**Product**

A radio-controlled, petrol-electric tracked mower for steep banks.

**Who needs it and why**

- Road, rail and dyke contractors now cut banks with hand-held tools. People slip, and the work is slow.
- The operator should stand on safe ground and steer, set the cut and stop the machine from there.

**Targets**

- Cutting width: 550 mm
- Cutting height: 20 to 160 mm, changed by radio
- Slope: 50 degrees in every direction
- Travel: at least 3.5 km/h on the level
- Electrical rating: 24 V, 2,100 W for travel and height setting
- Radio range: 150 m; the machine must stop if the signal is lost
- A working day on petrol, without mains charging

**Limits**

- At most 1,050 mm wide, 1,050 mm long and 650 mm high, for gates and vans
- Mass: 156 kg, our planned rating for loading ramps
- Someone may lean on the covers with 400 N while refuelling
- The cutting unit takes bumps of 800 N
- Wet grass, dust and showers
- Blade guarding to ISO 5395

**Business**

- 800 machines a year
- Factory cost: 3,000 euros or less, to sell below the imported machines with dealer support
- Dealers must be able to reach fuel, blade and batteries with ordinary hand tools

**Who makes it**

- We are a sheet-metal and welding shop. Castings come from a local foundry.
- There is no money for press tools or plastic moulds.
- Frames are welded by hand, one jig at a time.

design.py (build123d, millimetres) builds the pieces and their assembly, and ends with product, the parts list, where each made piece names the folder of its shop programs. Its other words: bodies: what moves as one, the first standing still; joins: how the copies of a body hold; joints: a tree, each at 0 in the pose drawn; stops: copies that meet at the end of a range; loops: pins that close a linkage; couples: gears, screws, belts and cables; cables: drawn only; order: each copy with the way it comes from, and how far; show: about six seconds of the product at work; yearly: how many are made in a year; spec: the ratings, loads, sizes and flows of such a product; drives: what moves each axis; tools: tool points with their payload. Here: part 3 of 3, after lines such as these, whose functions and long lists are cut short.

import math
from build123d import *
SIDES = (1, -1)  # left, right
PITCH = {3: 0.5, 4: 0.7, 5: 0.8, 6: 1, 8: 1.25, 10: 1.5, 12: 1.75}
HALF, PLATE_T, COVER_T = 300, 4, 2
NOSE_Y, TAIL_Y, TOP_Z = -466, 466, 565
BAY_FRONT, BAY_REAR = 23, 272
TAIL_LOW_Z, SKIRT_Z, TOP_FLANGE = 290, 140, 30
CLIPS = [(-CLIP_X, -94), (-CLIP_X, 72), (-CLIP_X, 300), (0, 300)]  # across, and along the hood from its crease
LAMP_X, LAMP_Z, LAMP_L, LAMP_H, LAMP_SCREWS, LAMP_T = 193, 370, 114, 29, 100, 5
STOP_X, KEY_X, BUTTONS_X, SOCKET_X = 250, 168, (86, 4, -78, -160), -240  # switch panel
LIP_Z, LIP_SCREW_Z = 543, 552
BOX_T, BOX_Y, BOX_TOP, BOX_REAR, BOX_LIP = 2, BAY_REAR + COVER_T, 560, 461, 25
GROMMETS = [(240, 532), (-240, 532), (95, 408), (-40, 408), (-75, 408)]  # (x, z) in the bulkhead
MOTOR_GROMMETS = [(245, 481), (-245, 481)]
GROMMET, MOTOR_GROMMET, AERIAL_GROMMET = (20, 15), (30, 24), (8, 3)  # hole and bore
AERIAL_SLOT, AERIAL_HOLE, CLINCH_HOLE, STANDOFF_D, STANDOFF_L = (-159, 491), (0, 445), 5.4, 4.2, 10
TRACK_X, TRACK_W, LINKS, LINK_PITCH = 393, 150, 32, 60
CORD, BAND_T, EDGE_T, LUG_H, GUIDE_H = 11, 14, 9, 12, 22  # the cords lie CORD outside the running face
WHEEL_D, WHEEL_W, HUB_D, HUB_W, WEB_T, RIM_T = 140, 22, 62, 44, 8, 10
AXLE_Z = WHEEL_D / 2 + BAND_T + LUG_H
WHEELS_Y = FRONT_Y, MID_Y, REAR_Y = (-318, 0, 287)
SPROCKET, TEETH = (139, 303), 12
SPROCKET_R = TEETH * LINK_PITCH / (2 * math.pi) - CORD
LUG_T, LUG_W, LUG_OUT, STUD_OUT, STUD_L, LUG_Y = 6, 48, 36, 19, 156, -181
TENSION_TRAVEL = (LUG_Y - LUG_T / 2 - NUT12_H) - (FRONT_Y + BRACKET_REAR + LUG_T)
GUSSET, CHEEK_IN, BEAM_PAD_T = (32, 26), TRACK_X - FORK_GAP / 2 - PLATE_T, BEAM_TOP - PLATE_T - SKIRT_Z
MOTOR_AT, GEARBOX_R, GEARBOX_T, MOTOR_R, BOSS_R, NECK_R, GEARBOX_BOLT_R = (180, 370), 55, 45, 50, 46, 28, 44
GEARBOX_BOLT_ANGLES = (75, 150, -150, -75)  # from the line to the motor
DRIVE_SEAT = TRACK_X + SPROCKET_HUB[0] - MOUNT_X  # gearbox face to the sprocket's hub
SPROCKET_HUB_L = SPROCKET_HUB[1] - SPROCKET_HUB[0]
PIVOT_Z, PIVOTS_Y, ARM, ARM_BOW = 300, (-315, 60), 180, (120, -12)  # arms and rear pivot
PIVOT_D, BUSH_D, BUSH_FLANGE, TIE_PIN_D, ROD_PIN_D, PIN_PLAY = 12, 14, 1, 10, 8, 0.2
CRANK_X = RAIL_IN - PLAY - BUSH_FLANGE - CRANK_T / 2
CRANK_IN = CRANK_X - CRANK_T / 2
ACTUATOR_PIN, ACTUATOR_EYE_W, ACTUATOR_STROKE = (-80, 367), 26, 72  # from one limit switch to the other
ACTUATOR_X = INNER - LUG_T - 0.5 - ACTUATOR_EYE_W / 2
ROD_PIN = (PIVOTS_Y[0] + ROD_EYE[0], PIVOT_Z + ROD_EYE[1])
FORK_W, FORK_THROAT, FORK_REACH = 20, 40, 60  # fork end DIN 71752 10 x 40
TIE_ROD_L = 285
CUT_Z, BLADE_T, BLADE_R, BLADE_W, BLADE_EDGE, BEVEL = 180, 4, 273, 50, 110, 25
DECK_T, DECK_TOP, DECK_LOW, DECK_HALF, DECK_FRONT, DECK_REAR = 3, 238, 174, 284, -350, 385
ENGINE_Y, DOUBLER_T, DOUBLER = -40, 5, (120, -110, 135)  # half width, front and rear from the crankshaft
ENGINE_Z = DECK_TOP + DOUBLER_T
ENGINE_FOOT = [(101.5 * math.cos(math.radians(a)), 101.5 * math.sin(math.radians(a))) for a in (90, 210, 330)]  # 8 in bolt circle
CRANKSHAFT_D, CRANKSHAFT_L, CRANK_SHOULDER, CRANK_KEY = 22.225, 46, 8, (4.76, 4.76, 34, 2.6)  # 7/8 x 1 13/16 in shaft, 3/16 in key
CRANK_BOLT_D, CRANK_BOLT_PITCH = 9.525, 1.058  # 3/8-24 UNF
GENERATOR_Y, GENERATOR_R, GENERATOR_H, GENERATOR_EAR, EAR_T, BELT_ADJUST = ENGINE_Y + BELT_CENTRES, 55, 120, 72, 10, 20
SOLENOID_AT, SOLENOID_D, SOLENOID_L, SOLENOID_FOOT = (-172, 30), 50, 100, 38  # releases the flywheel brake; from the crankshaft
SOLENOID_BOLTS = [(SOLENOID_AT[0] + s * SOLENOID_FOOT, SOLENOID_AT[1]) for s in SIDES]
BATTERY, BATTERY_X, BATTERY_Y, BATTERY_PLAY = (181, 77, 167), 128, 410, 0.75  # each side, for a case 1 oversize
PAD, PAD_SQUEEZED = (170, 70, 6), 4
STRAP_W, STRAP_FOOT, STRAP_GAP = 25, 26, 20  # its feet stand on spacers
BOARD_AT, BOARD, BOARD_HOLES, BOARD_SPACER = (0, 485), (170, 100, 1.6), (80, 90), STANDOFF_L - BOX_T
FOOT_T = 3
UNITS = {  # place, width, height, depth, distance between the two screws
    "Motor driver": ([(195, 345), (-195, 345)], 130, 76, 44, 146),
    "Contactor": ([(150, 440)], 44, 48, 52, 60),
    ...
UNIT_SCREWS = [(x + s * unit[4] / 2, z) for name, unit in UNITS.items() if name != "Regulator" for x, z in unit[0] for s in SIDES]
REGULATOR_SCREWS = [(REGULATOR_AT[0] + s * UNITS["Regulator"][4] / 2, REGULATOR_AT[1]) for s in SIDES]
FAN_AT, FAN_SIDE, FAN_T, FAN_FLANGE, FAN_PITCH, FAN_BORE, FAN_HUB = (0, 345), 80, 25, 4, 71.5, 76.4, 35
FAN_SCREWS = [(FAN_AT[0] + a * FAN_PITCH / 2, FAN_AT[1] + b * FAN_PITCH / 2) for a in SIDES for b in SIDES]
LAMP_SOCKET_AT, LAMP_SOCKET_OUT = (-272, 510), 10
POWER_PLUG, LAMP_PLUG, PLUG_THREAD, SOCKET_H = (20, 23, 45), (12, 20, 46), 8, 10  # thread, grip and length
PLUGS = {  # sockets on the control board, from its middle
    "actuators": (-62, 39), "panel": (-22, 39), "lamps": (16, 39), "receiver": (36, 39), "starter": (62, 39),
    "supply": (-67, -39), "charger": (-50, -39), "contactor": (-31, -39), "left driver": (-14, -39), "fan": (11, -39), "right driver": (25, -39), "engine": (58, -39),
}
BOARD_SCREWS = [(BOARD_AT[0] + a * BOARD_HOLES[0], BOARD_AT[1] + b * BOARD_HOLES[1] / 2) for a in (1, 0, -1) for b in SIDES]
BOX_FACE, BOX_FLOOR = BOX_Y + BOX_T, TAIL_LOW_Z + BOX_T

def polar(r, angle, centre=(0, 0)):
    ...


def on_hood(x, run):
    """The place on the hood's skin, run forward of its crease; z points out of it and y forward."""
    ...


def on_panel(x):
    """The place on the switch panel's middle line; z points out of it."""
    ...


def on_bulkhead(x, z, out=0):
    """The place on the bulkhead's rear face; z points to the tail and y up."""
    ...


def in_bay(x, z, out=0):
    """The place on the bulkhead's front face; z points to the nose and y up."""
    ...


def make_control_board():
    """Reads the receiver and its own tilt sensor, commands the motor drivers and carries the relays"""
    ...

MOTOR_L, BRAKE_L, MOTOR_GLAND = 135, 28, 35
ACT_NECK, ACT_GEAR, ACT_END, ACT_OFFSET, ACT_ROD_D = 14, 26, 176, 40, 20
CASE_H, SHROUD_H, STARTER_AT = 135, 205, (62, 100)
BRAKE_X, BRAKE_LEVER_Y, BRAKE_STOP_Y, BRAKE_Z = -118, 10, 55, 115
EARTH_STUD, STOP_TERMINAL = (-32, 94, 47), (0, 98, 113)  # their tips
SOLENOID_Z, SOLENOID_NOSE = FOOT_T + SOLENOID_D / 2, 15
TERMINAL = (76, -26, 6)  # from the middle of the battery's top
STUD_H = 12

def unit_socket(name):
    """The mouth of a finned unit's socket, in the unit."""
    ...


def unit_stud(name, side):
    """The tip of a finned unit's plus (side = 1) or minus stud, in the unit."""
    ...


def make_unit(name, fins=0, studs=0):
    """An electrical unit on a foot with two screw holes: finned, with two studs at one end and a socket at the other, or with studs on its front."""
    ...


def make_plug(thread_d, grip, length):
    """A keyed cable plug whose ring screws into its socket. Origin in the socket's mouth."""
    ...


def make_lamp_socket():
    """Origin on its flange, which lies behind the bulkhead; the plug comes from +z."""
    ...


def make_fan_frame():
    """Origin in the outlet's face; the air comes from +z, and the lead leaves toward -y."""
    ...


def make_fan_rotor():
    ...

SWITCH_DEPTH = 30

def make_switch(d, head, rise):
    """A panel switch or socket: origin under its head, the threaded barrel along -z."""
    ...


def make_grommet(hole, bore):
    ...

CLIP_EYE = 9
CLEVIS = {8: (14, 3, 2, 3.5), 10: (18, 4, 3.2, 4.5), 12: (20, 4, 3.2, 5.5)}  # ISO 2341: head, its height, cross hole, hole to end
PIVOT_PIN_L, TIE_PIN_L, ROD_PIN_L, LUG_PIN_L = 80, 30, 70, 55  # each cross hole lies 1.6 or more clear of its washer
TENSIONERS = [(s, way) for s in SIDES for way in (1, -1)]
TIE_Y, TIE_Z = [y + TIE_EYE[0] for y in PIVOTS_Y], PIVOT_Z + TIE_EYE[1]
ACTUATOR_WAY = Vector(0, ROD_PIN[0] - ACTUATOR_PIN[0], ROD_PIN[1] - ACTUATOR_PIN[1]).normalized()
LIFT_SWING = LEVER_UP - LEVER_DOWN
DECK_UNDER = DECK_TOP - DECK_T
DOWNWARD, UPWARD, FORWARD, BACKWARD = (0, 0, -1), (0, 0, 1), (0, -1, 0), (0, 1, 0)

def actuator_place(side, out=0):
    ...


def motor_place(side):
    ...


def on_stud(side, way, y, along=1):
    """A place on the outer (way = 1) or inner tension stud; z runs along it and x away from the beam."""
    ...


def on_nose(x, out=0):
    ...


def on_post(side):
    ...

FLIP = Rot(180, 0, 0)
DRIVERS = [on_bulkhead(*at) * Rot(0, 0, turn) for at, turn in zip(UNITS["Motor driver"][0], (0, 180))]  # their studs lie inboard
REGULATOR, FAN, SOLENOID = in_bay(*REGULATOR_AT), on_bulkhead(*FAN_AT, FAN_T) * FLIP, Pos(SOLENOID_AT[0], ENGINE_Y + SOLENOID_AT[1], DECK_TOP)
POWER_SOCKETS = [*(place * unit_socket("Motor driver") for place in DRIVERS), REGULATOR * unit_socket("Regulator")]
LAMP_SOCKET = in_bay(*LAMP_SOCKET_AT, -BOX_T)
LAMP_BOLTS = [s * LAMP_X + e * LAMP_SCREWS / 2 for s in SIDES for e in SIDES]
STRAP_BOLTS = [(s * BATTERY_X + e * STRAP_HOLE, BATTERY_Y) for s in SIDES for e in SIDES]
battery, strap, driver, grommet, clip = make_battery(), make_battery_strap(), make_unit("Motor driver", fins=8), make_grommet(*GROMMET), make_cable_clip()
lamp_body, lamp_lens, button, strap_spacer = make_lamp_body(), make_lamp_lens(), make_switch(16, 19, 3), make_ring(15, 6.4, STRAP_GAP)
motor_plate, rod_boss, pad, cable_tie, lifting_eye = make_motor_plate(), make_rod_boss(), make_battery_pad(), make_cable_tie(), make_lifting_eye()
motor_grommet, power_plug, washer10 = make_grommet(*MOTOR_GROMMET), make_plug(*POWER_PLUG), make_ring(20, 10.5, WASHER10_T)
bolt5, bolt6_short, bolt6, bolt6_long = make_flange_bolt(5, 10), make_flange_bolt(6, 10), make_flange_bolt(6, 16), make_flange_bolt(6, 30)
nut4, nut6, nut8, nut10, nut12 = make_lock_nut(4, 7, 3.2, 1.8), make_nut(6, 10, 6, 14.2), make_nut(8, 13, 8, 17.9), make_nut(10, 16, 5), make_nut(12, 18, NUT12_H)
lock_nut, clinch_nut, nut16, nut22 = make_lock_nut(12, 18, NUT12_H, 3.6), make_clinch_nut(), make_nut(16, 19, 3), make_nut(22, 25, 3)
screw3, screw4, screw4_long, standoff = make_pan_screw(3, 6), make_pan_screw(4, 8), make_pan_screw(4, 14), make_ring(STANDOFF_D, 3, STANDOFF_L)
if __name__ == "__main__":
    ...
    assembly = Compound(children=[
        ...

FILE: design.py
        *[Pos(x, ENGINE_Y + y, DECK_UNDER) * FLIP * nut6 for x, y in SOLENOID_BOLTS],  # Solenoid nut

        *[Pos(s * BATTERY_X, BATTERY_Y, BOX_FLOOR) * pad for s in SIDES],  # Battery pad
        *[Pos(s * BATTERY_X, BATTERY_Y, BOX_FLOOR + PAD_SQUEEZED) * battery for s in SIDES],  # Battery
        *[Pos(*at, BOX_FLOOR) * strap_spacer for at in STRAP_BOLTS],  # Strap spacer
        *[Pos(s * BATTERY_X, BATTERY_Y, BOX_FLOOR) * strap for s in SIDES],  # Battery strap
        *[Pos(*at, BOX_FLOOR + STRAP_GAP + COVER_T) * bolt6_long for at in STRAP_BOLTS],  # Strap bolt
        *[Pos(*at, TAIL_LOW_Z) * FLIP * nut6 for at in STRAP_BOLTS],  # Strap nut
        *[place * driver for place in DRIVERS],  # Motor driver
        REGULATOR * make_unit("Regulator", fins=6),  # Regulator-1
        *[in_bay(*at, FOOT_T) * screw4 for at in REGULATOR_SCREWS],  # Regulator screw
        *[on_bulkhead(*at) * clinch_nut for at in REGULATOR_SCREWS],  # Regulator nut
        *[place * power_plug for place in POWER_SOCKETS],  # Power plug
        FAN * make_fan_frame(),  # Fan frame-1
        FAN * make_fan_rotor(),  # Fan rotor-1
        *[in_bay(*at) * screw4_long for at in FAN_SCREWS],  # Fan screw
        *[on_bulkhead(*at, FAN_FLANGE) * nut4 for at in FAN_SCREWS],  # Fan nut
        on_bulkhead(*UNITS["Contactor"][0][0]) * make_unit("Contactor", studs=2),  # Contactor-1
        on_bulkhead(*UNITS["Fuse holder"][0][0]) * make_unit("Fuse holder", studs=2),  # Fuse holder-1
        on_bulkhead(*UNITS["Control fuse"][0][0]) * make_unit("Control fuse", studs=2),  # Control fuse-1
        on_bulkhead(*UNITS["Charge fuse"][0][0]) * make_unit("Charge fuse", studs=2),  # Charge fuse-1
        on_bulkhead(*UNITS["Earth bar"][0][0]) * make_unit("Earth bar", studs=4),  # Earth bar-1
        on_bulkhead(*UNITS["Starter solenoid"][0][0]) * make_unit("Starter solenoid", studs=2),  # Starter solenoid-1
        on_bulkhead(*UNITS["Receiver"][0][0]) * make_unit("Receiver"),  # Receiver-1
        *[on_bulkhead(*at, FOOT_T) * screw4 for at in UNIT_SCREWS],  # Unit screw
        *[on_bulkhead(*at, -BOX_T) * FLIP * clinch_nut for at in UNIT_SCREWS],  # Unit nut
        on_bulkhead(0, LIP_SCREW_Z) * clinch_nut,  # Lip nut-1
        on_bulkhead(0, LIP_SCREW_Z, -BOX_T - COVER_T) * FLIP * screw4,  # Lip screw-1
        on_bulkhead(*BOARD_AT, BOARD_SPACER) * make_control_board(),  # Control board-1
        *[on_bulkhead(*at, -BOX_T) * standoff for at in BOARD_SCREWS],  # Board standoff
        *[on_bulkhead(*at, BOARD_SPACER + BOARD[2]) * screw3 for at in BOARD_SCREWS],  # Board screw
        *[on_bulkhead(*at) * grommet for at in GROMMETS],  # Grommet
        *[on_bulkhead(*at) * motor_grommet for at in MOTOR_GROMMETS],  # Motor grommet
        Pos(*AERIAL_HOLE, BOX_FLOOR) * make_grommet(*AERIAL_GROMMET),  # Aerial grommet-1
        LAMP_SOCKET * make_lamp_socket(),  # Lamp socket-1
        in_bay(*LAMP_SOCKET_AT) * nut16,  # Socket nut-1
        LAMP_SOCKET * Pos(0, 0, LAMP_SOCKET_OUT) * make_plug(*LAMP_PLUG),  # Lamp plug-1
        on_panel(STOP_X) * make_switch(22, 30, 7),  # Stop button-1
        on_panel(SOCKET_X) * make_switch(22, 34, 9),  # Charging socket-1
        on_panel(KEY_X) * make_switch(16, 19, 4),  # Key switch-1
        *[on_panel(x) * button for x in BUTTONS_X],  # Push button
        *[on_panel(x) * Pos(0, 0, -COVER_T) * FLIP * nut22 for x in (STOP_X, SOCKET_X)],  # Large panel nut
        *[on_panel(x) * Pos(0, 0, -COVER_T) * FLIP * nut16 for x in (KEY_X, *BUTTONS_X)],  # Panel nut
        *[on_nose(s * LAMP_X) * lamp_body for s in SIDES],  # Lamp body
        *[on_nose(s * LAMP_X) * lamp_lens for s in SIDES],  # Lamp lens
        *[on_nose(x, LAMP_T) * screw4_long for x in LAMP_BOLTS],  # Lamp screw
        *[on_nose(x, -COVER_T) * FLIP * nut4 for x in LAMP_BOLTS],  # Lamp nut
        *[on_hood(*at) * clip for at in CLIPS],  # Cable clip
        *[on_post(s) * cable_tie for s in SIDES],  # Cable tie
    ])


# ---------------------------------------------------------------- product

ORANGE, S235 = "#e8501a paint", "mild steel S235"
HANDS = {1: "left", -1: "right"}


def copies(name, *numbers):
    return [f"{name}-{k}" for k in numbers]


def upto(name, count, first=1):
    return copies(name, *range(first, first + count))


def thread(male, d, start, end, pitch=None):
    return {"male": male, "d": d, "pitch": pitch or PITCH[d], "from": list(start), "to": list(end)}


def made(name, material=S235, finish=ORANGE):
    return {name: {"folder": name.lower().replace(" ", "_"), "material": material, "finish": finish}}


def bought(name, material, finish, grams, threads=None, **more):
    return {"bought": name, "material": material, "finish": finish, "grams": grams, **({"threads": threads} if threads else {}), **more}


def flange_bolt(d, length, grams):
    name = f"hex flange bolt M{d} x {length}, class 8.8, zinc plated, DIN 6921, with locking patch"
    return bought(name, "steel, class 8.8", "zinc steel", grams, [thread(True, d, (0, 0, -1), (0, 0, -length))])


def flange_nut(d, grams):
    return bought(f"serrated flange nut M{d}, class 8, zinc plated, DIN 6923", "steel, class 8", "zinc steel", grams, [thread(False, d, (0, 0, 0), (0, 0, d))])


def clevis_pin(d, length, grams):
    return bought(f"clevis pin ISO2341 B {d} x {length}, zinc-plated", "free-cutting steel", "zinc steel", grams)


def split_pin(d, grams):
    return bought(f"opened split pin ISO1234 {CLEVIS[d][2]} x {16 if d == 8 else 20}, in {d} mm pin, zinc-plated steel", "mild steel", "zinc steel", grams, set=True)


def panel_thread(male, d):
    return [thread(male, d, (0, 0, 0), (0, 0, -15 if male else 3), 1)]


def plug_thread(male, d, mouth=Pos()):
    return thread(male, d, mouth.position, (mouth * Pos(0, 0, -PLUG_THREAD)).position, 1)


GEARMOTOR = "brushless gear motor 24 V 1000 W, spur gearbox 32:1, 93 rpm, 85 N m, Hall sensors, spring brake"
ACTUATOR = f"electric linear actuator 24 V 50 W, 3000 N, 3 mm/s, stroke {ACTUATOR_STROKE}, self-locking, with limit switches"
PETROL_ENGINE = "vertical-shaft petrol engine 196 cc, 4.1 kW, shaft 7/8 x 1 13/16 in, 24 V starter and recoil, spring flywheel brake with cable lever and stop switch"
ALTERNATOR = "permanent-magnet generator 28 V 1500 W at 5400 rpm, shaft 15"
BALL_BEARING = "sealed ball bearing 6204-2RS, 20 x 47 x 14"
LAMP = "LED lamp 24 V 6 W, six LEDs, surface mount, IP67"
COOLING_FAN = "axial fan 80 x 80 x 25, 24 V, 64 m3/h"

pieces = {
    **made("Side plate left"), **made("Side plate right"), **made("Track beam left"), **made("Track beam right"), **made("Beam cheek"), **made("Gusset"),
    **made("Tension lug"), **made("Tension bracket"), **made("Rail"), **made("Actuator lug"), **made("Motor plate"), **made("Front tube"), **made("Rear tube"),
    **made("Beam stay"), **made("Beam pad"), **made("Hood peg"), **made("Lifting eye"), **made("Tail box"), **made("Hood"), **made("Hood rib"), **made("Tail cover"), **made("Tail rib"),
    **made("Rating plate", "aluminium 5052-H32", "dark grey paint"),
    **made("Wheel", "ductile iron", "black paint"), **made("Sprocket", "ductile iron", "black paint"),
    **made("Axle", "free-cutting steel 11SMnPb30", "zinc steel"), **made("Axle spacer", finish="zinc steel"), **made("Bearing spacer", finish="zinc steel"),
    **made("Front crank"), **made("Rear crank"), **made("Lever cheek"), **made("Cross bar"), **made("Rod boss"), **made("Hanger"),
    **made("Hanger sleeve", "stainless steel 303", "stainless steel"),
    **made("Deck"), **made("Engine plate"), **made("Belt guard", finish="black paint"), **made("Skirt strip"),
    **made("Front flap", "rubber NR", "black rubber"), **made("Rear skirt", "rubber NR", "black rubber"),
    **made("Crank pulley", "steel C45", "zinc steel"), **made("Generator pulley", "steel C45", "zinc steel"), **made("Blade adapter", "steel C45", "zinc steel"),
    **made("Blade", "alloy steel 42CrMo4", "black paint"),
    **made("Battery strap", finish="zinc steel"), **made("Battery pad", "foam", "black rubber"), **made("Control board", "FR4", "green plastic"),

    "Track": bought("endless rubber track belt 150 x 60 x 32, steel cords and cores", "rubber", "black rubber", 7500, flexible=True),
    "Bearing outer ring": bought(BALL_BEARING, "bearing steel", "steel", 76), "Bearing inner ring": bought(BALL_BEARING, "bearing steel", "steel", 32),
    "Circlip": bought("bore circlip DIN 472 47 x 1.75, groove 49.5 x 1.85", "spring steel", "blackened steel", 7, flexible=True),
    "Tension stud": {"bought": f"ROD M12x{STUD_L}", "finish": "blackened steel"}, "Tension nut": {"bought": "ISO4032 M12"},
    "Gearbox": bought(GEARMOTOR, "aluminium", "aluminium", 2550, [thread(False, 8, (*polar(GEARBOX_BOLT_R, a), 0), (*polar(GEARBOX_BOLT_R, a), -20)) for a in GEARBOX_BOLT_ANGLES]),
    "Track motor": bought(GEARMOTOR, "aluminium", "black paint", 4300),

    "Output shaft": bought(GEARMOTOR, "steel", "steel", 750, [thread(True, 12, (0, 0, DRIVE_SEAT + SPROCKET_HUB_L - 1), (0, 0, DRIVE_SEAT + SPROCKET_HUB_L + 20))]),
    "Drive key": bought("round-ended key 8 x 7 x 36 to DIN 6885", "steel C45", "steel", 15),
    "Sprocket washer": bought("large washer ISO7093 M12 x 37", "steel", "zinc steel", 22),
    "Sprocket nut": {"bought": "ISO7040 M12"},
    "Bush": bought("flanged plain bush 12 x 14 x 9, flange 20, plastic", "filled pa6 with solid lubricant", "dark grey plastic", 0.8),
    "Hanger bush": bought("flanged plain bush 14 x 16 x 9, flange 22, plastic", "filled pa6 with solid lubricant", "dark grey plastic", 0.9),
    "Thrust washer": bought("plastic thrust washer 12 x 24 x 1.5", "filled pa6 with solid lubricant", "dark grey plastic", 0.7),
    "Pivot washer": bought("thick washer DIN 7349 M12, 13 x 30 x 6", "steel", "zinc steel", 27), "Tie washer": {"bought": "ISO7089 M10"},
    "Actuator washer": bought("thick washer DIN 7349 M8, 8.4 x 21 x 4", "steel", "zinc steel", 9),
    "Pivot pin": clevis_pin(PIVOT_D, PIVOT_PIN_L, 80), "Tie pin": clevis_pin(TIE_PIN_D, TIE_PIN_L, 26),
    "Rod pin": clevis_pin(ROD_PIN_D, ROD_PIN_L, 31), "Lug pin": clevis_pin(ROD_PIN_D, LUG_PIN_L, 25),
    "Pivot split pin": split_pin(12, 1.1), "Tie split pin": split_pin(10, 1), "Actuator split pin": split_pin(8, 0.25),
    "Tie rod": {"bought": f"ROD M10x{TIE_ROD_L}", "finish": "blackened steel"}, "Tie nut": {"bought": "ISO4035 M10"},
    "Fork end": bought("fork end DIN 71752 G 10 x 40, M10", "steel", "brass", 112, [thread(False, 10, (FORK_REACH, 0, 0), (FORK_REACH - 20, 0, 0))]),  # yellow zinc
    "Actuator housing": bought(ACTUATOR, "aluminium", "aluminium", 420), "Actuator cap": bought(ACTUATOR, "PA6", "black plastic", 20),
    "Actuator motor": bought(ACTUATOR, "steel", "aluminium", 300),  # a steel can painted silver
    "Actuator rod": bought(ACTUATOR, "aluminium", "aluminium", 160),
    "Engine block": bought(PETROL_ENGINE, "aluminium", "aluminium", 10400, [thread(False, 8, (*at, 0), (*at, 22)) for at in ENGINE_FOOT]),
    "Engine shroud": bought(PETROL_ENGINE, "PP", "red plastic", 600), "Recoil starter": bought(PETROL_ENGINE, "steel", "black paint", 700),
    "Fuel tank": bought(PETROL_ENGINE, "HDPE", "black plastic", 500), "Air cleaner": bought(PETROL_ENGINE, "PP", "black plastic", 400),
    "Silencer": bought(PETROL_ENGINE, "steel", "black paint", 1000),
    "Crankshaft": bought(PETROL_ENGINE, "steel", "steel", 860, [thread(False, CRANK_BOLT_D, (0, 0, -CRANKSHAFT_L), (0, 0, 28 - CRANKSHAFT_L), CRANK_BOLT_PITCH)]),
    "Crank key": bought("parallel key 3/16 x 3/16 x 34, steel C45", "steel C45", "steel", 6),
    "Crank bolt": bought("hex flange blade bolt 3/8-24 UNF x 1 in, grade 8", "steel", "zinc steel", 28, [thread(True, CRANK_BOLT_D, (0, 0, -1), (0, 0, -25.4), CRANK_BOLT_PITCH)]),
    "Brake solenoid": bought("sealed pull solenoid 24 V with Bowden cable, 60 N over 25 mm, 6 A to pull and 0.5 A to hold", "steel", "zinc steel", 1100),
    "Generator": bought(ALTERNATOR, "aluminium", "aluminium", 2400), "Generator rotor": bought(ALTERNATOR, "steel", "steel", 1250),
    "Generator key": bought("round-ended key 5 x 5 x 20 to DIN 6885", "steel C45", "steel", 4),
    "Set screw": {"bought": "ISO4026 M6x8"},
    "V-belt": bought("cogged V-belt XPZ 687, 9.7 x 8", "rubber", "black rubber", 48, flexible=True),
    "Cover bolt": flange_bolt(6, 10, 6), "Guard bolt": flange_bolt(5, 10, 4), "Skirt bolt": flange_bolt(6, 16, 7), "Strap bolt": flange_bolt(6, 30, 10),
    "Axle bolt": flange_bolt(8, 20, 17), "Gearbox bolt": flange_bolt(8, 25, 19), "Hanger bolt": flange_bolt(8, 20, 17), "Blade bolt": flange_bolt(8, 12, 14),
    "Engine bolt": flange_bolt(8, 25, 19), "Generator bolt": flange_bolt(8, 25, 19), "Solenoid bolt": flange_bolt(6, 16, 7),
    "Skirt nut": flange_nut(6, 3.5), "Strap nut": flange_nut(6, 3.5), "Generator nut": flange_nut(8, 8), "Solenoid nut": flange_nut(6, 3.5),
    "Strap spacer": bought("aluminium spacer sleeve M6 x 20, 15 across", "aluminium", "aluminium", 8),
    "Battery": bought("sealed lead-acid battery 12 V 20 Ah, 181 x 77 x 167", "ABS", "black plastic", 5800),
    "Motor driver": bought("potted brushless motor driver 24 V 50 A, 100 A peak, isolated inputs, brake output, M20 motor socket, IP67", "aluminium", "aluminium", 480,
                           [plug_thread(False, POWER_PLUG[0], unit_socket("Motor driver"))]),
    "Regulator": bought("potted three-phase MOSFET rectifier and charge regulator 28 V 55 A, M20 generator socket, IP67", "aluminium", "aluminium", 350,
                        [plug_thread(False, POWER_PLUG[0], unit_socket("Regulator"))]),
    "Power plug": bought("keyed motor cable plug M20, 3 poles of 50 A and 7 of 2 A, IP67", "PA6", "black plastic", 35, [plug_thread(True, POWER_PLUG[0])]),
    "Fan frame": bought(COOLING_FAN, "pbt, glass-filled", "black plastic", 43.5), "Fan rotor": bought(COOLING_FAN, "pbt, glass-filled", "dark grey plastic", 30),
    "Contactor": bought("main contactor 24 V coil, 200 A", "PA6", "black plastic", 300),
    "Earth bar": bought("busbar 250 A with four M8 studs, on an insulating base", "PA6", "black plastic", 130),
    "Charge fuse": bought("bolt-down fuse holder with 70 A fuse", "PA6", "black plastic", 25),
    "Fuse holder": bought("bolt-down fuse holder with 125 A fuse", "PA6", "black plastic", 60),
    "Control fuse": bought("bolt-down fuse holder with 15 A fuse", "PA6", "black plastic", 20),
    "Starter solenoid": bought("starter solenoid 24 V coil, 100 A", "steel", "brass", 160),  # yellow zinc
    "Receiver": bought("radio receiver 2.4 GHz, 5 V, 8 channels, two aerials, serial output, failsafe, as a set with its twin-stick transmitter, range 200 m",
                       "ABS", "black plastic", 18),  # the hand-held transmitter is packed with the mower
    "Unit screw": {"bought": "ISO7045 M4x8"}, "Lip screw": {"bought": "ISO7045 M4x8"}, "Board screw": {"bought": "ISO7045 M3x6"},  # with threadlocker, like the set screw
    "Unit nut": {"bought": "CLINCH M4"}, "Lip nut": {"bought": "CLINCH M4"}, "Board standoff": {"bought": f"STANDOFF M3x{STANDOFF_L}"},
    "Regulator screw": {"bought": "ISO7045 M4x8"}, "Regulator nut": {"bought": "CLINCH M4"},
    "Lamp screw": {"bought": "ISO7045 M4x14"}, "Lamp nut": {"bought": "ISO10511 M4"}, "Fan screw": {"bought": "ISO7045 M4x14"}, "Fan nut": {"bought": "ISO10511 M4"},
    "Grommet": bought("push-in rubber grommet with a tapered nose, 20 mm hole, 15 mm bore, 2 mm panel", "rubber", "black rubber", 2.2, flexible=True),
    "Motor grommet": bought("push-in rubber grommet with a tapered nose, 30 mm hole, 24 mm bore, 2 mm panel", "rubber", "black rubber", 3.5, flexible=True),
    "Aerial grommet": bought("push-in rubber grommet with a tapered nose, 8 mm hole, 3 mm bore, 2 mm panel", "rubber", "black rubber", 0.6, flexible=True),
    "Lamp socket": bought("circular connector M12 A, 3 pins, panel, rear mount, 4 A, IP67", "brass", "nickel", 19,
                          [thread(True, 16, (0, 0, 0), (0, 0, LAMP_SOCKET_OUT), 1), plug_thread(False, LAMP_PLUG[0], Pos(0, 0, LAMP_SOCKET_OUT))]),
    "Lamp plug": bought("circular cable plug M12 A, 3 pins, straight, 4 A, IP67", "PA6", "black plastic", 22, [plug_thread(True, LAMP_PLUG[0])]),
    "Socket nut": bought("panel nut M16 x 1", "brass", "nickel", 2.4, panel_thread(False, 16)),
    "Key switch": bought("sealed key switch for a 16 mm hole, off and on, the key comes out when off, 24 V 3 A", "stainless steel 304", "stainless steel", 22, panel_thread(True, 16)),
    "Stop button": bought("latching stop button 22 mm, low red head, 1 NC and 1 NO, 24 V 5 A, IP65", "stainless steel 304", "red plastic", 38, panel_thread(True, 22)),
    "Charging socket": bought("charging socket 22 mm, 2 poles, 15 A, with rubber cap", "PA6", "black plastic", 25, panel_thread(True, 22)),
    "Push button": bought("sealed metal push button for a 16 mm hole, momentary, 24 V 3 A", "stainless steel 304", "stainless steel", 16, panel_thread(True, 16)),
    "Large panel nut": bought("panel nut M22 x 1", "brass", "nickel", 4, panel_thread(False, 22)),
    "Panel nut": bought("panel nut M16 x 1", "brass", "nickel", 2.4, panel_thread(False, 16)),
    "Lamp body": bought(LAMP, "aluminium", "dark grey paint", 40), "Lamp lens": bought(LAMP, "PC", "chrome", 12),  # a clear lens over a bright reflector
    "Cable clip": bought("push-mount cable tie, nylon, for a 5 mm hole", "PA6", "black plastic", 0.6, flexible=True),
    "Cable tie": bought("cable tie 3.6 x 140, nylon, 180 N", "PA6", "black plastic", 0.5, flexible=True),
}


def put(names, way=None, travel=None, **more):
    return {"put": [names] if isinstance(names, str) else names, **({"from": list(way), "travel": travel} if way else {}), **more}


def group(name, *steps):
    return {"group": name, "steps": list(steps)}


def rings(k):
    return [f"Bearing outer ring-{k}", f"Bearing inner ring-{k}"]


bodies = {"frame": ["Side plate left-1"]}
joins, joints, loops, couples, stops, drives = [], [], [], [], [], []
X_AXIS, NUT_TURNS = (1, 0, 0), -360 * TENSION_TRAVEL / PITCH[12]


def weld(base, *others):  # MIG fillet welds, made in a jig with pins through the pivots' and bolts' holes
    joins.extend([other, base, "weld"] for other in others)


def joint(name, kind, on, at, axis, members, **more):
    bodies[name] = members
    joints.append({"name": name, "type": kind, "on": on, "moves": name, "at": list(at), "axis": list(axis), **more})


# The lever, the rear cranks and the deck form two parallelograms, and the tie rods two more.
joint("lift lever", "hinge", "frame", (0, PIVOTS_Y[0], PIVOT_Z), X_AXIS, ["Cross bar-1", *upto("Front crank", 2), *upto("Lever cheek", 2), *upto("Rod boss", 2), *upto("Rod pin", 2),
      *upto("Actuator washer", 2), *upto("Actuator split pin", 2), *copies("Bush", 1, 3), *copies("Hanger sleeve", 1, 3), *copies("Hanger bolt", 1, 3)], range=[-LIFT_SWING, 0])
ENGINE_PARTS = ["Engine block-1", "Engine shroud-1", "Recoil starter-1", "Fuel tank-1", "Air cleaner-1", "Silencer-1"]
joint("deck", "hinge", "lift lever", (0, PIVOTS_Y[0] + ARM, PIVOT_Z), X_AXIS, ["Deck-1", "Engine plate-1", *upto("Hanger", 4), *upto("Hanger bush", 4), "Front flap-1",
      "Rear skirt-1", *upto("Skirt strip", 2), *upto("Skirt bolt", 8), *upto("Skirt nut", 8), *ENGINE_PARTS, *upto("Engine bolt", 3), "Generator-1",
      *upto("Generator bolt", 2), *upto("Generator nut", 2), "V-belt-1", "Belt guard-1", *upto("Guard bolt", 4),
      "Brake solenoid-1", *upto("Solenoid bolt", 2), *upto("Solenoid nut", 2)])
joint("blade", "hinge", "deck", (0, ENGINE_Y, ENGINE_Z), DOWNWARD, ["Crankshaft-1", "Crank key-1", "Crank pulley-1", "Blade adapter-1", "Blade-1", "Crank bolt-1", *upto("Blade bolt", 2)])
# With its bolts loosened the generator also slides in the slots of the deck to tension the belt
joint("generator", "hinge", "deck", (0, GENERATOR_Y, DECK_TOP), DOWNWARD, ["Generator rotor-1", "Generator key-1", "Generator pulley-1", "Set screw-1"])
joint("fan", "hinge", "frame", FAN.position, BACKWARD, ["Fan rotor-1"])
couples.append({"follows": "generator", "drive": "blade", "between": ["Generator pulley-1", "Crank pulley-1"], "belt": "V-belt-1"})
drives.append({"joint": "blade", "by": ["Engine block-1", "Crankshaft-1"], "rated": 12, "peak": 14, "speed": 18000, "brake": True})
weld("Cross bar-1", *upto("Front crank", 2), *upto("Lever cheek", 2))
weld("Deck-1", "Engine plate-1", *upto("Hanger", 4))
weld("Hood-1", *upto("Hood rib", 2))
weld("Tail cover-1", *upto("Tail rib", 2))
CLINCHED = [*upto("Unit nut", len(UNIT_SCREWS)), *upto("Board standoff", len(BOARD_SCREWS))]
CLINCHED_BEHIND = ["Lip nut-1", *upto("Regulator nut", 2)]
BULKHEAD_GROMMETS = [*upto("Grommet", len(GROMMETS)), *upto("Motor grommet", 2)]
joins += [["Rating plate-1", "Side plate left-1", "glue"]] + [[name, "Tail box-1", "glue"] for name in upto("Battery pad", 2)]
joins += [[name, "Tail box-1", "press"] for name in (*CLINCHED, *CLINCHED_BEHIND)]
joins += [[f"Bush-{k}", seat, "press"] for k, seat in enumerate(["Front crank-1", "Rear crank-1", "Front crank-2", "Rear crank-2"], 1)]
joins += [[f"Hanger bush-{k}", f"Hanger-{k}", "press"] for k in range(1, 5)]
joins += [[name, "Tail box-1", "snap"] for name in (*BULKHEAD_GROMMETS, "Aerial grommet-1")] + [[name, "Hood-1", "snap"] for name in upto("Cable clip", len(CLIPS))]

welding, gear, linkage, driving, pinning, tracking = [], [], [], [], [], []
for n, s in enumerate(SIDES, 1):
    hand, out, inward = HANDS[s], (s, 0, 0), (-s, 0, 0)
    plate, beam, front, rear = f"Side plate {hand}-1", f"Track beam {hand}-1", 2 * n - 1, 2 * n
    stays, pads, pegs, eyes = copies("Beam stay", front, rear), upto("Beam pad", 4, 4 * n - 3), copies("Hood peg", front, rear), copies("Lifting eye", front, rear)
    screws = {"outer": front, "inner": rear}  # one for each end of the front axle
    outer, inner = screws.values()

    weld(plate, beam, f"Rail-{n}", f"Gusset-{n}", f"Actuator lug-{front}", f"Motor plate-{n}", "Rear tube-1", "Tail box-1", *stays, *pads, *pegs, *eyes)
    weld(f"Motor plate-{n}", f"Rail-{n}", "Rear tube-1", "Tail box-1")
    weld(f"Front crank-{n}", f"Rod boss-{n}")
    joins.append([f"Cable tie-{n}", plate, "tie"])
    weld(beam, f"Beam cheek-{n}", f"Gusset-{n}", f"Tension lug-{outer}", *pads)
    weld(f"Beam cheek-{n}", f"Tension lug-{inner}", *pads)
    weld(f"Rail-{n}", *copies("Actuator lug", front, rear), "Front tube-1", *stays)
    welding += [group(f"{hand} cheek", put(f"Beam cheek-{n}"), put(f"Tension lug-{inner}", inward, 40)),
                group(f"{hand} side", put(plate), put([f"Motor plate-{n}", *pegs], inward, 20), put(eyes, out, 20), put(f"Rail-{n}", inward, 60), put(stays, inward, 60),
                      put(f"Actuator lug-{front}", inward, 60), put(f"Actuator lug-{rear}", inward, 40), put(beam, out, 40), put(pads, DOWNWARD, 110),
                      put(f"@{hand} cheek", DOWNWARD, 110), put(f"Gusset-{n}", out, 140), put(f"Tension lug-{outer}", out, 40))]

    joint(f"{hand} sprocket", "hinge", "frame", (s * TRACK_X, *SPROCKET), X_AXIS, [f"{name}-{n}" for name in ("Output shaft", "Drive key", "Sprocket", "Sprocket washer", "Sprocket nut")])
    drives.append({"joint": f"{hand} sprocket", "by": [f"Gearbox-{n}", f"Output shaft-{n}"], "rated": 85, "peak": 170, "speed": 558, "brake": True})
    first = 3 * n - 2
    # With the axle bolts loosened and the lock nut backed off, the idler also goes 16 further forward for a stretched track
    front_axle = [f"Axle-{first}", f"Axle spacer-{first}", f"Bearing spacer-{first}", *copies("Bearing inner ring", 2 * first - 1, 2 * first), *copies("Axle bolt", first, first + 6)]
    loops.append({"between": [f"{hand} outer tensioner", f"{hand} inner tensioner"], "at": [s * CHEEK_IN, FRONT_Y, AXLE_Z], "axis": X_AXIS})
    for place, k in screws.items():
        tensioner, at, lug, (adjusting, locking) = f"{hand} {place} tensioner", on_stud(*TENSIONERS[k - 1], LUG_Y).position, f"Tension lug-{k}", upto("Tension nut", 2, 2 * k - 1)
        joint(tensioner, "slide", "frame", at, BACKWARD, [f"Tension bracket-{k}", f"Tension lug-{k + 4}", f"Tension stud-{k}", locking, *front_axle * (k == outer)],
              range=[0, TENSION_TRAVEL], after={f"{hand} {end} adjusting nut": NUT_TURNS for end in screws}, holds_by=[adjusting, lug])
        joint(f"{hand} {place} adjusting nut", "screw", tensioner, at, BACKWARD, [adjusting], pitch=PITCH[12], range=[NUT_TURNS, 0])
        stops += [{"joint": tensioner, "at": TENSION_TRAVEL, "between": [adjusting, lug]}, {"joint": tensioner, "at": 0, "between": [locking, lug]}]
        weld(f"Tension lug-{k + 4}", f"Tension bracket-{k}", f"Tension stud-{k}")
        gear += [group(f"{hand} {place} tension screw", put(f"Tension bracket-{k}"), put(f"Tension lug-{k + 4}", BACKWARD, 20), put(f"Tension stud-{k}", BACKWARD, 20),
                       put(adjusting, BACKWARD, 100)),
                 put(f"@{hand} {place} tension screw", FORWARD, 90), put(locking, BACKWARD, 80)]
    for k, (name, y) in enumerate(zip(("front idler", "roller", "rear idler"), WHEELS_Y), first):
        joint(f"{hand} {name}", "hinge", f"{hand} outer tensioner" if k == first else "frame", (s * TRACK_X, y, AXLE_Z), X_AXIS,
              [f"Wheel-{k}", f"Circlip-{k}", *copies("Bearing outer ring", 2 * k - 1, 2 * k)])
        if y != MID_Y:
            couples.append({"follows": f"{hand} {name}", "drive": f"{hand} sprocket", "between": [f"Wheel-{k}", f"Sprocket-{n}"], "belt": f"Track-{n}"})
        joins += [[ring, f"Wheel-{k}", "press"] for ring in copies("Bearing outer ring", 2 * k - 1, 2 * k)] + [[f"Circlip-{k}", f"Wheel-{k}", "snap"]]
        # As welded the beam's fork is 0.5 wider than the axle's stack, and the bolts draw it in
        gear += [group(f"{hand} {name}", put(f"Wheel-{k}"), put(rings(2 * k - 1), out, 50), put(f"Bearing spacer-{k}", out, 40), put(rings(2 * k), out, 30),
                       put(f"Circlip-{k}", out, 20), put(f"Axle-{k}", inward, 70), put(f"Axle spacer-{k}", out, 30)),
                 put(f"@{hand} {name}", DOWNWARD, 120), put(f"Axle bolt-{k}", inward, 25), put(f"Axle bolt-{k + 6}", out, 25)]
    gear += [put([f"Gearbox-{n}", f"Track motor-{n}", f"Output shaft-{n}"], path=[[-s * 160, 0, 0], [0, 0, 330]]), put(upto("Gearbox bolt", 4, 4 * n - 3), out, 30)]
    driving += [put(f"Drive key-{n}", UPWARD, 20), put(f"Sprocket-{n}", out, 80), put(f"Sprocket washer-{n}", out, 30), put(f"Sprocket nut-{n}", out, 25)]
    tracking.append(put(f"Track-{n}", in_place="wound"))  # endless: it is levered on over the slackened front idler

    joint(f"{hand} rear crank", "hinge", "frame", (s * CRANK_X, PIVOTS_Y[1], PIVOT_Z), X_AXIS,
          [f"Rear crank-{n}", f"Bush-{rear}", f"Hanger sleeve-{rear}", f"Hanger bolt-{rear}"])
    joint(f"{hand} tie rod", "hinge", "lift lever", (s * CRANK_X, TIE_Y[0], TIE_Z), X_AXIS,
          [f"Tie rod-{n}", *(f"{name}-{k}" for name in ("Fork end", "Tie nut", "Tie pin", "Tie washer", "Tie split pin") for k in (front, rear))])
    joint(f"{hand} actuator", "hinge", "frame", (s * ACTUATOR_X, *ACTUATOR_PIN), X_AXIS, [f"Actuator {part}-{n}" for part in ("housing", "cap", "motor")])
    joint(f"{hand} lift rod", "slide", f"{hand} actuator", (s * ACTUATOR_X, *ROD_PIN), ACTUATOR_WAY, [f"Actuator rod-{n}"], range=[-ACTUATOR_STROKE, 0])
    drives.append({"joint": f"{hand} lift rod", "by": [f"Actuator housing-{n}", f"Actuator rod-{n}"], "rated": 3000, "peak": 3600, "speed": 3, "brake": True})  # its screw locks itself
    loops += [{"between": [f"{hand} rear crank", "deck"], "at": [s * CRANK_IN, PIVOTS_Y[1] + ARM, PIVOT_Z], "axis": X_AXIS},
              {"between": [f"{hand} tie rod", f"{hand} rear crank"], "at": [s * CRANK_X, TIE_Y[1], TIE_Z], "axis": X_AXIS},
              {"between": [f"{hand} lift rod", "lift lever"], "at": [s * ACTUATOR_X, *ROD_PIN], "axis": X_AXIS}]
    linkage += [group(f"{hand} rear crank", put(f"Rear crank-{n}"), put(f"Bush-{rear}", out, 15)), put(f"@{hand} rear crank", inward, 30),
                put(copies("Pivot pin", front, rear), out, 80), put(copies("Thrust washer", front, rear), inward, 25), put(copies("Pivot washer", front, rear), inward, 25),
                put(copies("Pivot split pin", front, rear), UPWARD, 25)]
    pinning += [put(copies("Hanger bolt", front, rear), inward, 25),
                group(f"{hand} tie rod", put(f"Tie rod-{n}"), put(f"Tie nut-{front}", FORWARD, 25), put(f"Tie nut-{rear}", BACKWARD, 25),
                      put(f"Fork end-{front}", FORWARD, 25), put(f"Fork end-{rear}", BACKWARD, 25)),
                put(f"@{hand} tie rod", UPWARD, 200), put(copies("Tie pin", front, rear), out, 60), put(copies("Tie washer", front, rear), inward, 15),
                put(copies("Tie split pin", front, rear), UPWARD, 25),
                put([f"Actuator {part}-{n}" for part in ("housing", "cap", "motor", "rod")], UPWARD, 60), put([f"Rod pin-{n}", f"Lug pin-{n}"], out, 70),
                put(copies("Actuator washer", n, n + 2), path=[[-s * 40, 0, 0], [0, 0, 250]]), put(copies("Actuator split pin", n, n + 2), UPWARD, 20)]

PANEL_OUT, PANEL_IN = (0, 1, 1), (0, -1, -1)
INTO_TAIL = [[0, 80, 0], [0, 0, 280]]  # down in front of the floor's lip, then forward onto the bulkhead
order = [
    group("tail box", put("Tail box-1"), put(CLINCHED, FORWARD, 15), put(CLINCHED_BEHIND, BACKWARD, 10)),
    *welding, put("@left side"), put("Front tube-1", (-1, 0, 0), 40), put("Rear tube-1", (-1, 0, 0), 40), put("@tail box", (-1, 0, 0), 40), put("@right side", (-1, 0, 0), 40),
    *gear,
    put("Regulator-1", FORWARD, 60), put(upto("Regulator screw", 2), FORWARD, 60), put("Power plug-3", FORWARD, 20),
    put(["Fan frame-1", "Fan rotor-1"], path=INTO_TAIL), put(upto("Fan screw", 4), FORWARD, 20),
    *(put(upto("Fan nut", 2, k), path=[[0, 10, 0], [s * 20, 0, 0], *INTO_TAIL]) for k, s in zip((1, 3), SIDES)),
    group("lever", put("Cross bar-1"), put("Front crank-1", (1, 0, 0), 60), put("Front crank-2", (-1, 0, 0), 60), put("Rod boss-1", (1, 0, 0), 30), put("Rod boss-2", (-1, 0, 0), 30),
          put("Lever cheek-1", (1, 0, 0), 20), put("Lever cheek-2", (-1, 0, 0), 20), put("Bush-1", (1, 0, 0), 15), put("Bush-3", (-1, 0, 0), 15)),
    put("@lever", UPWARD, 300), *linkage, *driving,
    group("deck", put("Deck-1"), put("Engine plate-1", UPWARD, 20), put(upto("Hanger", 4), UPWARD, 20), put(copies("Hanger bush", 1, 2), (1, 0, 0), 15), put(copies("Hanger bush", 3, 4), (-1, 0, 0), 15),
          put(copies("Hanger sleeve", 1, 2), (-1, 0, 0), 20), put(copies("Hanger sleeve", 3, 4), (1, 0, 0), 20),
          put("Brake solenoid-1", UPWARD, 80), put(upto("Solenoid bolt", 2), UPWARD, 70), put(upto("Solenoid nut", 2), DOWNWARD, 20),
          *(step for k, (rubber, way, back) in enumerate((("Front flap-1", FORWARD, BACKWARD), ("Rear skirt-1", BACKWARD, FORWARD)))
            for step in (put(rubber, way, 20), put(f"Skirt strip-{k + 1}", way, 20), put(upto("Skirt bolt", 4, 4 * k + 1), way, 25), put(upto("Skirt nut", 4, 4 * k + 1), back, 15))),
          put(["Generator-1", "Generator rotor-1"], UPWARD, 40), put(upto("Generator bolt", 2), UPWARD, 30), put(upto("Generator nut", 2), DOWNWARD, 20),
          put("Generator key-1", path=[[4, 0, 0], [0, 0, -80]]), put("Generator pulley-1", DOWNWARD, 70), put("Set screw-1", path=[[-12, 0, 0], [0, 0, -1], [-16, 0, 0], [0, 0, -70]])),
    put("@deck", DOWNWARD, 200), *pinning,
    put([*ENGINE_PARTS, "Crankshaft-1"], UPWARD, 400), put(upto("Engine bolt", 3), DOWNWARD, 30),
    put("Crank key-1", (1, 0, 0), 10), put("Crank pulley-1", DOWNWARD, 60),
    put("V-belt-1", in_place="wound"),  # endless: it goes on with the generator slid forward in its slots
    put("Belt guard-1", DOWNWARD, 70), put(upto("Guard bolt", 4), DOWNWARD, 15), put("Blade adapter-1", DOWNWARD, 40),
    put("Blade-1", DOWNWARD, 30), put(["Crank bolt-1", *upto("Blade bolt", 2)], DOWNWARD, 30),
    *tracking,
    put(BULKHEAD_GROMMETS, BACKWARD, 15), put("Aerial grommet-1", UPWARD, 15), put("Lamp socket-1", BACKWARD, 20), put("Socket nut-1", FORWARD, 15),
    put(upto("Motor driver", 2), path=INTO_TAIL),
    put(["Contactor-1", "Fuse holder-1", "Control fuse-1", "Charge fuse-1", "Earth bar-1", "Starter solenoid-1", "Receiver-1"], BACKWARD, 200),
    put(upto("Unit screw", len(UNIT_SCREWS)), BACKWARD, 60), put(upto("Power plug", 2), BACKWARD, 20),
    put("Control board-1", BACKWARD, 60), put(upto("Board screw", len(BOARD_SCREWS)), BACKWARD, 20),
    put(upto("Battery pad", 2), UPWARD, 280), put(upto("Battery", 2), UPWARD, 280), put(upto("Strap spacer", 4), UPWARD, 280), put(upto("Battery strap", 2), UPWARD, 280),
    put(upto("Strap bolt", 4), UPWARD, 40), put(upto("Strap nut", 4), DOWNWARD, 20),
    group("tail cover", put("Tail cover-1"), put("Tail rib-1", (1, 0, 0), 20), put("Tail rib-2", (-1, 0, 0), 20),
          put(["Stop button-1", "Key switch-1", "Charging socket-1", *upto("Push button", len(BUTTONS_X))], PANEL_OUT, 40),
          put([*upto("Large panel nut", 2), *upto("Panel nut", len(BUTTONS_X) + 1)], PANEL_IN, 35)),
    put("@tail cover", UPWARD, 290), put(upto("Cover bolt", 4, 5), (1, 0, 0), 15), put(upto("Cover bolt", 4, 13), (-1, 0, 0), 15), put("Lip screw-1", FORWARD, 12),
    group("hood", put("Hood-1"), put("Hood rib-1", (1, 0, 0), 20), put("Hood rib-2", (-1, 0, 0), 20), put(["Lamp body-1", "Lamp lens-1"], FORWARD, 15),
          put(["Lamp body-2", "Lamp lens-2"], FORWARD, 15), put(upto("Lamp screw", 4), FORWARD, 15), put(upto("Lamp nut", 4), BACKWARD, 10),
          *(put(f"Cable clip-{k}", -on_hood(*at).z_axis.direction, 15) for k, at in enumerate(CLIPS, 1))),
    put("@hood", UPWARD, 300), put(upto("Cover bolt", 4), (1, 0, 0), 15), put(upto("Cover bolt", 4, 9), (-1, 0, 0), 15), put("Lamp plug-1", path=[[0, -20, 0], [50, 0, 0], [0, 0, 100]]),
    put(upto("Cable tie", 2), in_place="tied"), put("Rating plate-1", (1, 0, 0), 10),
]

# Supply: two 12 V 20 Ah batteries in series give 24 V, and nothing is taken from between them. Their leads are 25 mm2, the others 16 and 10, with booted ring lugs
# Returns: batteries, drivers, regulator, engine and board each have a lead of their own to the earth bar.
# Charging: the generator's three phases are plugged into the regulator, which gives 28 V and 55 A through a 70 A fuse to the batteries' side of the main fuse.
# Power rail, 24 V, 98 A at full load and 200 A at the peak: all of it passes the 125 A fuse and the 200 A contactor, which feeds both drivers and the starter solenoid.
# Track motors: each driver sends three phases (10 mm2, 50 A, 100 A peak), the Hall supply and the brake output through one plugged cable; the brakes close without power.
# Control rail, 24 V, 7 A: a 15 A fuse feeds the control board, and through it the charging socket; the board has its own 10 A fuse.
# Lift actuators (2 A each): two reversing relays on the board, and one forked lead; their limit switches are built in. Lamps (0.5 A): one relay, and a plug in the bay.
# Starter, 24 V, 40 A: a relay works its solenoid.
# Ignition: a relay earths the coil whenever it is not held. Blade brake: another relay feeds the solenoid that pulls it off (0.5 A held); it closes without power,
# and its lever's own switch then earths the coil too, so either relay alone stops the engine.
# Run rail, 24 V, 1.7 A: behind a 3 A fuse, the key switch and the stop button feed every relay's coil, the coils of contactor and starter solenoid, the fan and the converter.
# Stop button: it breaks the run rail, which cuts drivers, actuators and brake solenoid, and its second contact earths the ignition without a relay.
# Logic rails, 5 V, 0.5 A for the receiver, and 3.3 V for processor, tilt sensor and the four panel buttons (start, lamps, up, down).
# Tilt sensor: from 30 degrees nose up the drives only back off or turn downhill, and past 55 degrees in any direction the engine is stopped.
# Every socket on the board is of another size. The tail cover's two leads are long enough to be unplugged with the cover lifted off.
BLACK, RED = "black rubber", "red plastic"
LEFTWARD, RIGHTWARD = (1, 0, 0), (-1, 0, 0)


def lead(d, finish, *points):
    """A cable through (point, direction) on the frame, or (body, point, direction)."""
    return {"d": d, "finish": finish, "through": [[p[0] if len(p) == 3 else "frame", list(p[-2]), list(p[-1])] for p in points]}


def stud(name, side):
    """The tip of a unit's stud: side runs from -1, the one on the right, to 1."""
    [(x, z)], width, _, depth, _ = UNITS[name]
    return x + side * (width - 16) / 2, BOX_FACE + depth + STUD_H, z


def driver_stud(k, side):
    return (DRIVERS[k] * unit_stud("Motor driver", side)).position


def post(battery, side):
    return battery * BATTERY_X + side * TERMINAL[0], BATTERY_Y + TERMINAL[1], BOX_FLOOR + PAD_SQUEEZED + BATTERY[2] + TERMINAL[2]


def plug(name):
    return (BOARD_AT[0] - PLUGS[name][0], BOX_FACE + BOARD_SPACER + BOARD[2], BOARD_AT[1] + PLUGS[name][1]), BACKWARD


def leaving(place, out):
    """The point so far along a place's z axis, and that direction."""
    return (place * Pos(0, 0, out)).position, place.z_axis.direction


def unit_edge(name, k, across, up, out=22):
    """A point on a unit's side or top: across and up in half widths and half heights."""
    (x, z), width, height = UNITS[name][0][k], UNITS[name][1], UNITS[name][2]
    return x + across * width / 2, BOX_FACE + out, z + up * height / 2


def through(at, dx=0, way=FORWARD):
    return (at[0] + dx, BOX_Y + BOX_T / 2, at[1]), way


def on_engine(x, y, z):
    return x, ENGINE_Y + y, ENGINE_Z + z


def switch_back(x):
    return (on_panel(x) * Pos(0, 0, -SWITCH_DEPTH)).position


def clip_eye(k):
    place = on_hood(*CLIPS[k]) * Pos(0, 0, -CLIP_EYE)
    return place.position, place.y_axis.direction


def engine_loop(up):
    """The loose loop over the right motor that pays out as the deck sinks."""
    return [((-100, 232, 448 + up), (-1, -0.35, 0.6)), ((-145, 224, 466 + up), (-1, -0.2, 0.2)), ((-185, 180, 470 + up), FORWARD), ((-142, 136, 470 + up), LEFTWARD),
            ((-62 + up, 127, 425 + up), (0.6, -0.1, -1))]


PANEL_X = (STOP_X, KEY_X, *BUTTONS_X)
cables = [
    # Batteries, power rail and returns
    lead(10, RED, (post(1, 1), (-0.1, -1, 0.4)), (stud("Fuse holder", 1), (-0.6, -0.6, 0.6))),
    lead(10, RED, (stud("Fuse holder", -1), (0, 0.6, -1)), (stud("Contactor", -1), (0.1, 0.1, -1))),
    lead(10, BLACK, (post(1, -1), (-1, 0, 0.7)), (post(-1, 1), (-1, 0, -0.7))),
    lead(10, BLACK, (post(-1, -1), (0.1, -1, 0.4)), (stud("Earth bar", -1), (0.4, -1, -0.5))),
    lead(8, RED, (stud("Contactor", 1), (-0.3, 0.2, -1)), (driver_stud(0, 1), (-0.5, -1, -0.6))),
    lead(8, RED, (stud("Contactor", 1), (-0.7, 0.5, -0.6)), ((80, 360, 408), (-1, 0, -0.2)), ((-60, 358, 350), (-1, -0.1, -0.4)), (driver_stud(1, 1), (-0.4, -1, -0.1))),
    lead(8, RED, (stud("Contactor", 1), (-0.8, 0.6, -0.2)), ((90, 362, 428), RIGHTWARD), ((-70, 360, 424), RIGHTWARD), (stud("Starter solenoid", 1), (-1, -0.5, 0))),
    lead(8, BLACK, (driver_stud(0, -1), (-0.4, 1, 0.2)), ((55, 344, 372), (-1, 0, 0.7)), ((-60, 344, 436), (-1, 0, 0.4)), (stud("Earth bar", 1), (-0.7, -1, 0.2))),
    lead(8, BLACK, (driver_stud(1, -1), (0.5, 0.3, 1)), ((-106, 322, 420), UPWARD), (stud("Earth bar", 1 / 3), (-0.9, -0.6, 0.6))),
    # Generator, regulator and track motors
    lead(12, BLACK, leaving(POWER_SOCKETS[2], POWER_PLUG[2]), ((20, 130, 500), (1, 0, 0.2)), ((105, 132, 508), LEFTWARD), ((150, 180, 500), (0, 1, -0.2)), ((100, 226, 480), (-1, 0, -0.3)),
         ((22, 188, 436), (-0.6, -0.7, -0.8)), ("deck", (0, GENERATOR_Y - 25, DECK_TOP + GENERATOR_H + 10), DOWNWARD)),
    lead(7, RED, ((REGULATOR * unit_stud("Regulator", 1)).position, LEFTWARD), ((99, 246, 440), DOWNWARD), through(GROMMETS[2], 3.7, BACKWARD), (stud("Charge fuse", -1), (1, 0, -0.2))),
    lead(7, BLACK, ((REGULATOR * unit_stud("Regulator", -1)).position, (1, -0.3, -0.8)), through(GROMMETS[2], -3.7, BACKWARD), ((50, 330, 408), RIGHTWARD), ((-55, 328, 426), (-1, -0.1, 0.4)),
         (stud("Earth bar", 1), (-0.6, -0.6, 1))),
    lead(7, RED, (stud("Charge fuse", 1), (0.8, 0.1, 0.6)), ((200, 314, 455), UPWARD), (stud("Fuse holder", 1), (-0.8, 0, 1))),
    *(lead(16, BLACK, leaving(POWER_SOCKETS[k], POWER_PLUG[2]), ((s * 245, 440, 413), UPWARD), ((s * 245, 372, 481), FORWARD), through(MOTOR_GROMMETS[k]),
           ((motor_place(s) * Pos(MOTOR_R + 10, 0, -MOTOR_GLAND)).position, (-s * 0.2, -0.3, -1))) for k, s in enumerate(SIDES)),
    # Engine: starter, earth, ignition, and the brake's solenoid, Bowden sheath and wire
    lead(8, RED, (stud("Starter solenoid", -1), (0.3, 0.5, -0.8)), ((-100, 350, 396), LEFTWARD), through(GROMMETS[3], -2.7), *engine_loop(0), ("deck", (-20, 110, 345), (1, -0.3, -0.6)),
         ("deck", (104, 130, 338), LEFTWARD), ("deck", (140, 96, 340), FORWARD), ("deck", on_engine(STARTER_AT[0] + 40, STARTER_AT[1], 100), RIGHTWARD)),
    lead(8, BLACK, (stud("Earth bar", -1 / 3), (0.3, 1, 0.1)), ((-112, 352, 452), (1, 0, -0.6)), ((-84, 318, 410), (0.3, -1, -0.3)), through(GROMMETS[4], -2.2), *engine_loop(-9),
         ("deck", (-46, 106, 325), (0.3, -0.5, -1)), ("deck", on_engine(*EARTH_STUD), (0.2, -1, -0.1))),
    lead(5, BLACK, plug("engine"), ((-46, 310, 427), (0.3, 0, -1)), through(GROMMETS[3], 4.2), *engine_loop(8), ("deck", (-20, 106, 368), (0.4, -1, -0.8)),
         ("deck", on_engine(*STOP_TERMINAL), (0.2, -1, 0))),
    lead(4, BLACK, plug("engine"), ((-65, 304, 427), (-0.2, 0, -1)), through(GROMMETS[4], 4.2), *engine_loop(-16), ("deck", (-92, 104, 345), (-1, -0.8, -0.8)),
         ("deck", (-160, 45, 326), (-0.6, -1, -0.4)), ("deck", (SOLENOID * Pos(0, 30, SOLENOID_Z + SOLENOID_D / 2 + 6)).position, DOWNWARD)),
    lead(5, BLACK, ("deck", (SOLENOID * Pos(0, SOLENOID_L / 2 + SOLENOID_NOSE, SOLENOID_Z)).position, BACKWARD), ("deck", (-146, 98, 310), (0.5, 0, 0.9)),
         ("deck", on_engine(BRAKE_X, BRAKE_STOP_Y + 2, BRAKE_Z), FORWARD)),
    lead(1.5, "steel", ("deck", on_engine(BRAKE_X, BRAKE_STOP_Y - 2, BRAKE_Z), FORWARD), ("deck", on_engine(BRAKE_X, BRAKE_LEVER_Y + 2, BRAKE_Z), FORWARD)),
    # Control board
    lead(4, RED, (stud("Fuse holder", -1), (0, 0, -1)), (stud("Control fuse", -1), (0, -0.4, -1))),
    lead(3, RED, plug("supply"), ((100, 320, 468), (1, 0, 0.4)), (stud("Control fuse", 1), (1, -0.6, 0.1))),
    lead(3, BLACK, plug("supply"), ((40, 314, 464), (-1, 0.3, 0.2)), ((-70, 330, 468), RIGHTWARD), (stud("Earth bar", 1), (-1, -1, -0.3))),
    lead(4, BLACK, plug("contactor"), ((85, 318, 436), LEFTWARD), (unit_edge("Contactor", 0, -1, 0, 36), LEFTWARD)),
    lead(4, BLACK, plug("starter"), ((-88, 314, 490), (-0.4, 0, -1)), ((-98, 308, 440), (-0.4, 0, -1)), (unit_edge("Starter solenoid", 0, 1, 0, 28), RIGHTWARD)),
    *(lead(4, BLACK, plug(f"{HANDS[s]} driver"), ((s * 58, 318, 420), (s, 0, -0.8)), ((s * 108, 298, 394), (s, -0.3, 0)), (unit_edge("Motor driver", k, -0.9 * s, 1, 14), (s * 0.4, 0, -1)))
      for k, s in enumerate(SIDES)),
    lead(3, BLACK, plug("fan"), ((-8, 310, 420), (0.1, 0, -1)), ((FAN * Pos(0, -FAN_SIDE / 2, 2)).position, DOWNWARD)),
    lead(3, BLACK, plug("receiver"), ((-75, 322, 540), RIGHTWARD), (unit_edge("Receiver", 0, 0.5, 0, 16), FORWARD)),
    # Aerials: one in the open bay, one under the tail, where no steel stands between it and someone behind the mower
    lead(2, BLACK, (unit_edge("Receiver", 0, -0.4, -1, 10), DOWNWARD), ((AERIAL_SLOT[0], BOX_Y, AERIAL_SLOT[1]), FORWARD), ((AERIAL_SLOT[0], BOX_Y - 14, AERIAL_SLOT[1] + 30), UPWARD)),
    lead(2, BLACK, (unit_edge("Receiver", 0, 0.4, -1, 10), DOWNWARD), ((-110, 325, 495), (1, 1, -0.1)), ((-20, 410, 478), (0.6, 1, -0.4)), ((*AERIAL_HOLE, 420), DOWNWARD), ((*AERIAL_HOLE, TAIL_LOW_Z - 35), DOWNWARD)),
    # Tail cover: a loom with a service loop, which goes on from switch to switch, and the charging lead
    lead(6, BLACK, plug("panel"), ((10, 335, 518), (-0.6, 1, 0)), ((-40, 352, 540), (-1, 0, 0.3)), ((-140, 345, 548), RIGHTWARD), ((-170, 370, 535), (0, 1, -0.5)), ((-135, 392, 510), (1, 0.2, -0.4)), ((-45, 398, 496), LEFTWARD),
         (switch_back(BUTTONS_X[1]), (0.6, 1, 1))),
    *(lead(4, BLACK, (switch_back(a), (-1, -0.7, -0.7)), (switch_back(b), (-1, 0.7, 0.7))) for a, b in zip(PANEL_X, PANEL_X[1:])),
    lead(6, BLACK, plug("charger"), ((85, 345, 485), (0.6, 0.5, 1)), ((80, 380, 540), (-1, 0.3, 0.6)), ((20, 385, 552), RIGHTWARD), ((-150, 386, 554), RIGHTWARD), ((-225, 378, 522), (-0.7, 0.4, -0.6)),
         (switch_back(SOCKET_X), (0, 1, 0.3))),
    # Actuators and lamps
    *(lead(6, BLACK, plug("actuators"), ((62 + s * 40, 324, 534), (s, 0, 0.2)), ((s * 195, 326, 540), (s, -0.1, 0)), through(GROMMETS[k]), ((s * 262, 205, 533), (s * 0.5, -1, 0)),
           ((s * 288, 120, 540), FORWARD), ((s * 288, -30, 530), (0, -1, -0.2)), ((s * 292, -72, 500), (0, -0.2, -1)), ((on_post(s) * Pos(-PLATE_T / 2 - 3, 0, 0)).position, (0, -0.1, -1)),
           (f"{HANDS[s]} actuator", (actuator_place(s) * Pos(ACT_OFFSET + 28, 0, ACT_NECK + ACT_GEAR / 2)).position, (-s * 0.5, -1, -0.7))) for k, s in enumerate(SIDES)),

    lead(4, BLACK, plug("lamps"), ((-60, 335, 528), RIGHTWARD), ((-225, 338, 514), RIGHTWARD), ((LAMP_SOCKET * Pos(0, 0, -13)).position, FORWARD)),
    lead(4, BLACK, leaving(LAMP_SOCKET, LAMP_SOCKET_OUT + LAMP_PLUG[2]), ((-262, 130, 500), FORWARD), ((-264, 25, 534), (0, -1, 0.3)),
         clip_eye(0), clip_eye(1), clip_eye(2), ((-240, -446, 420), (0.6, 0, -1)), ((-208, -440, 380), (0.8, -0.3, -0.6)), ((-LAMP_X, NOSE_Y + 6, LAMP_Z), FORWARD)),
    lead(4, BLACK, ((-LAMP_X, NOSE_Y + 6, LAMP_Z), BACKWARD), ((-150, -425, 410), (1, 0.3, 0.8)), ((-40, -380, 470), (1, 0, 0.3)), clip_eye(3), ((60, -448, 430), (1, 0, -0.5)),
         ((165, -436, 378), (1, 0, -0.3)), ((LAMP_X, NOSE_Y + 6, LAMP_Z), FORWARD)),
]


def driven(*turns):
    """The sprockets' angles, left and right, and those of the rollers."""
    ratio = (SPROCKET_R + CORD) / (WHEEL_D / 2 + CORD)
    return {f"{HANDS[s]} {name}": round(turn * k) for s, turn in zip(SIDES, turns) for name, k in (("sprocket", 1), ("roller", ratio))}


product = {
    "name": "Radio-controlled tracked slope mower",
    "yearly": 800,
    "pieces": pieces, "bodies": bodies, "joins": joins, "joints": joints, "stops": stops, "loops": loops, "couples": couples, "drives": drives,
    "tools": [{"on": "Blade-1", "at": [0, ENGINE_Y, CUT_Z], "payload_kg": 0}],
    "cables": cables,
    "order": order,
    "show": [
        {"move": {"left lift rod": -48, "blade": 720, "fan": 720}, "seconds": 1.5},
        {"move": {**driven(360, 360), "blade": 2160, "fan": 2160}, "seconds": 2, "steady": True},
        {"move": {**driven(540, 180), "blade": 2880, "fan": 2880}, "seconds": 1, "steady": True},
        {"move": {"left lift rod": 0, "blade": 3600, "fan": 3600}, "seconds": 1.5},
    ],
    # The rated 50 degrees hold across a slope and nose down. Nose up it would tip at 40, or at 47 with the deck lowered, so the tilt sensor ends a climb at 30.
    "spec": {"size": [940, 930, 600], "grams": 156000, "volts": 24, "watts": 2100,
             "loads": [*({"joint": f"{hand} sprocket", "newton_metres": 170} for hand in HANDS.values()), {"joint": "blade", "newton_metres": 14},
                       {"on": "Sprocket-1", "newtons": 2100, "way": DOWNWARD, "at": [TRACK_X, *SPROCKET]},  # the track's pull at peak torque
                       {"on": "Axle-3", "newtons": 2000, "way": UPWARD, "at": [TRACK_X, REAR_Y, AXLE_Z]},  # that pull and the weight, on the rear idler
                       {"on": "Hood-1", "newtons": 400, "way": DOWNWARD, "at": [0, BAY_FRONT - 10, TOP_Z]},  # someone leans on it to refuel
                       {"on": "Deck-1", "newtons": 800, "way": DOWNWARD, "at": [0, ENGINE_Y, DECK_TOP]}]},  # a bump of 2 g
}
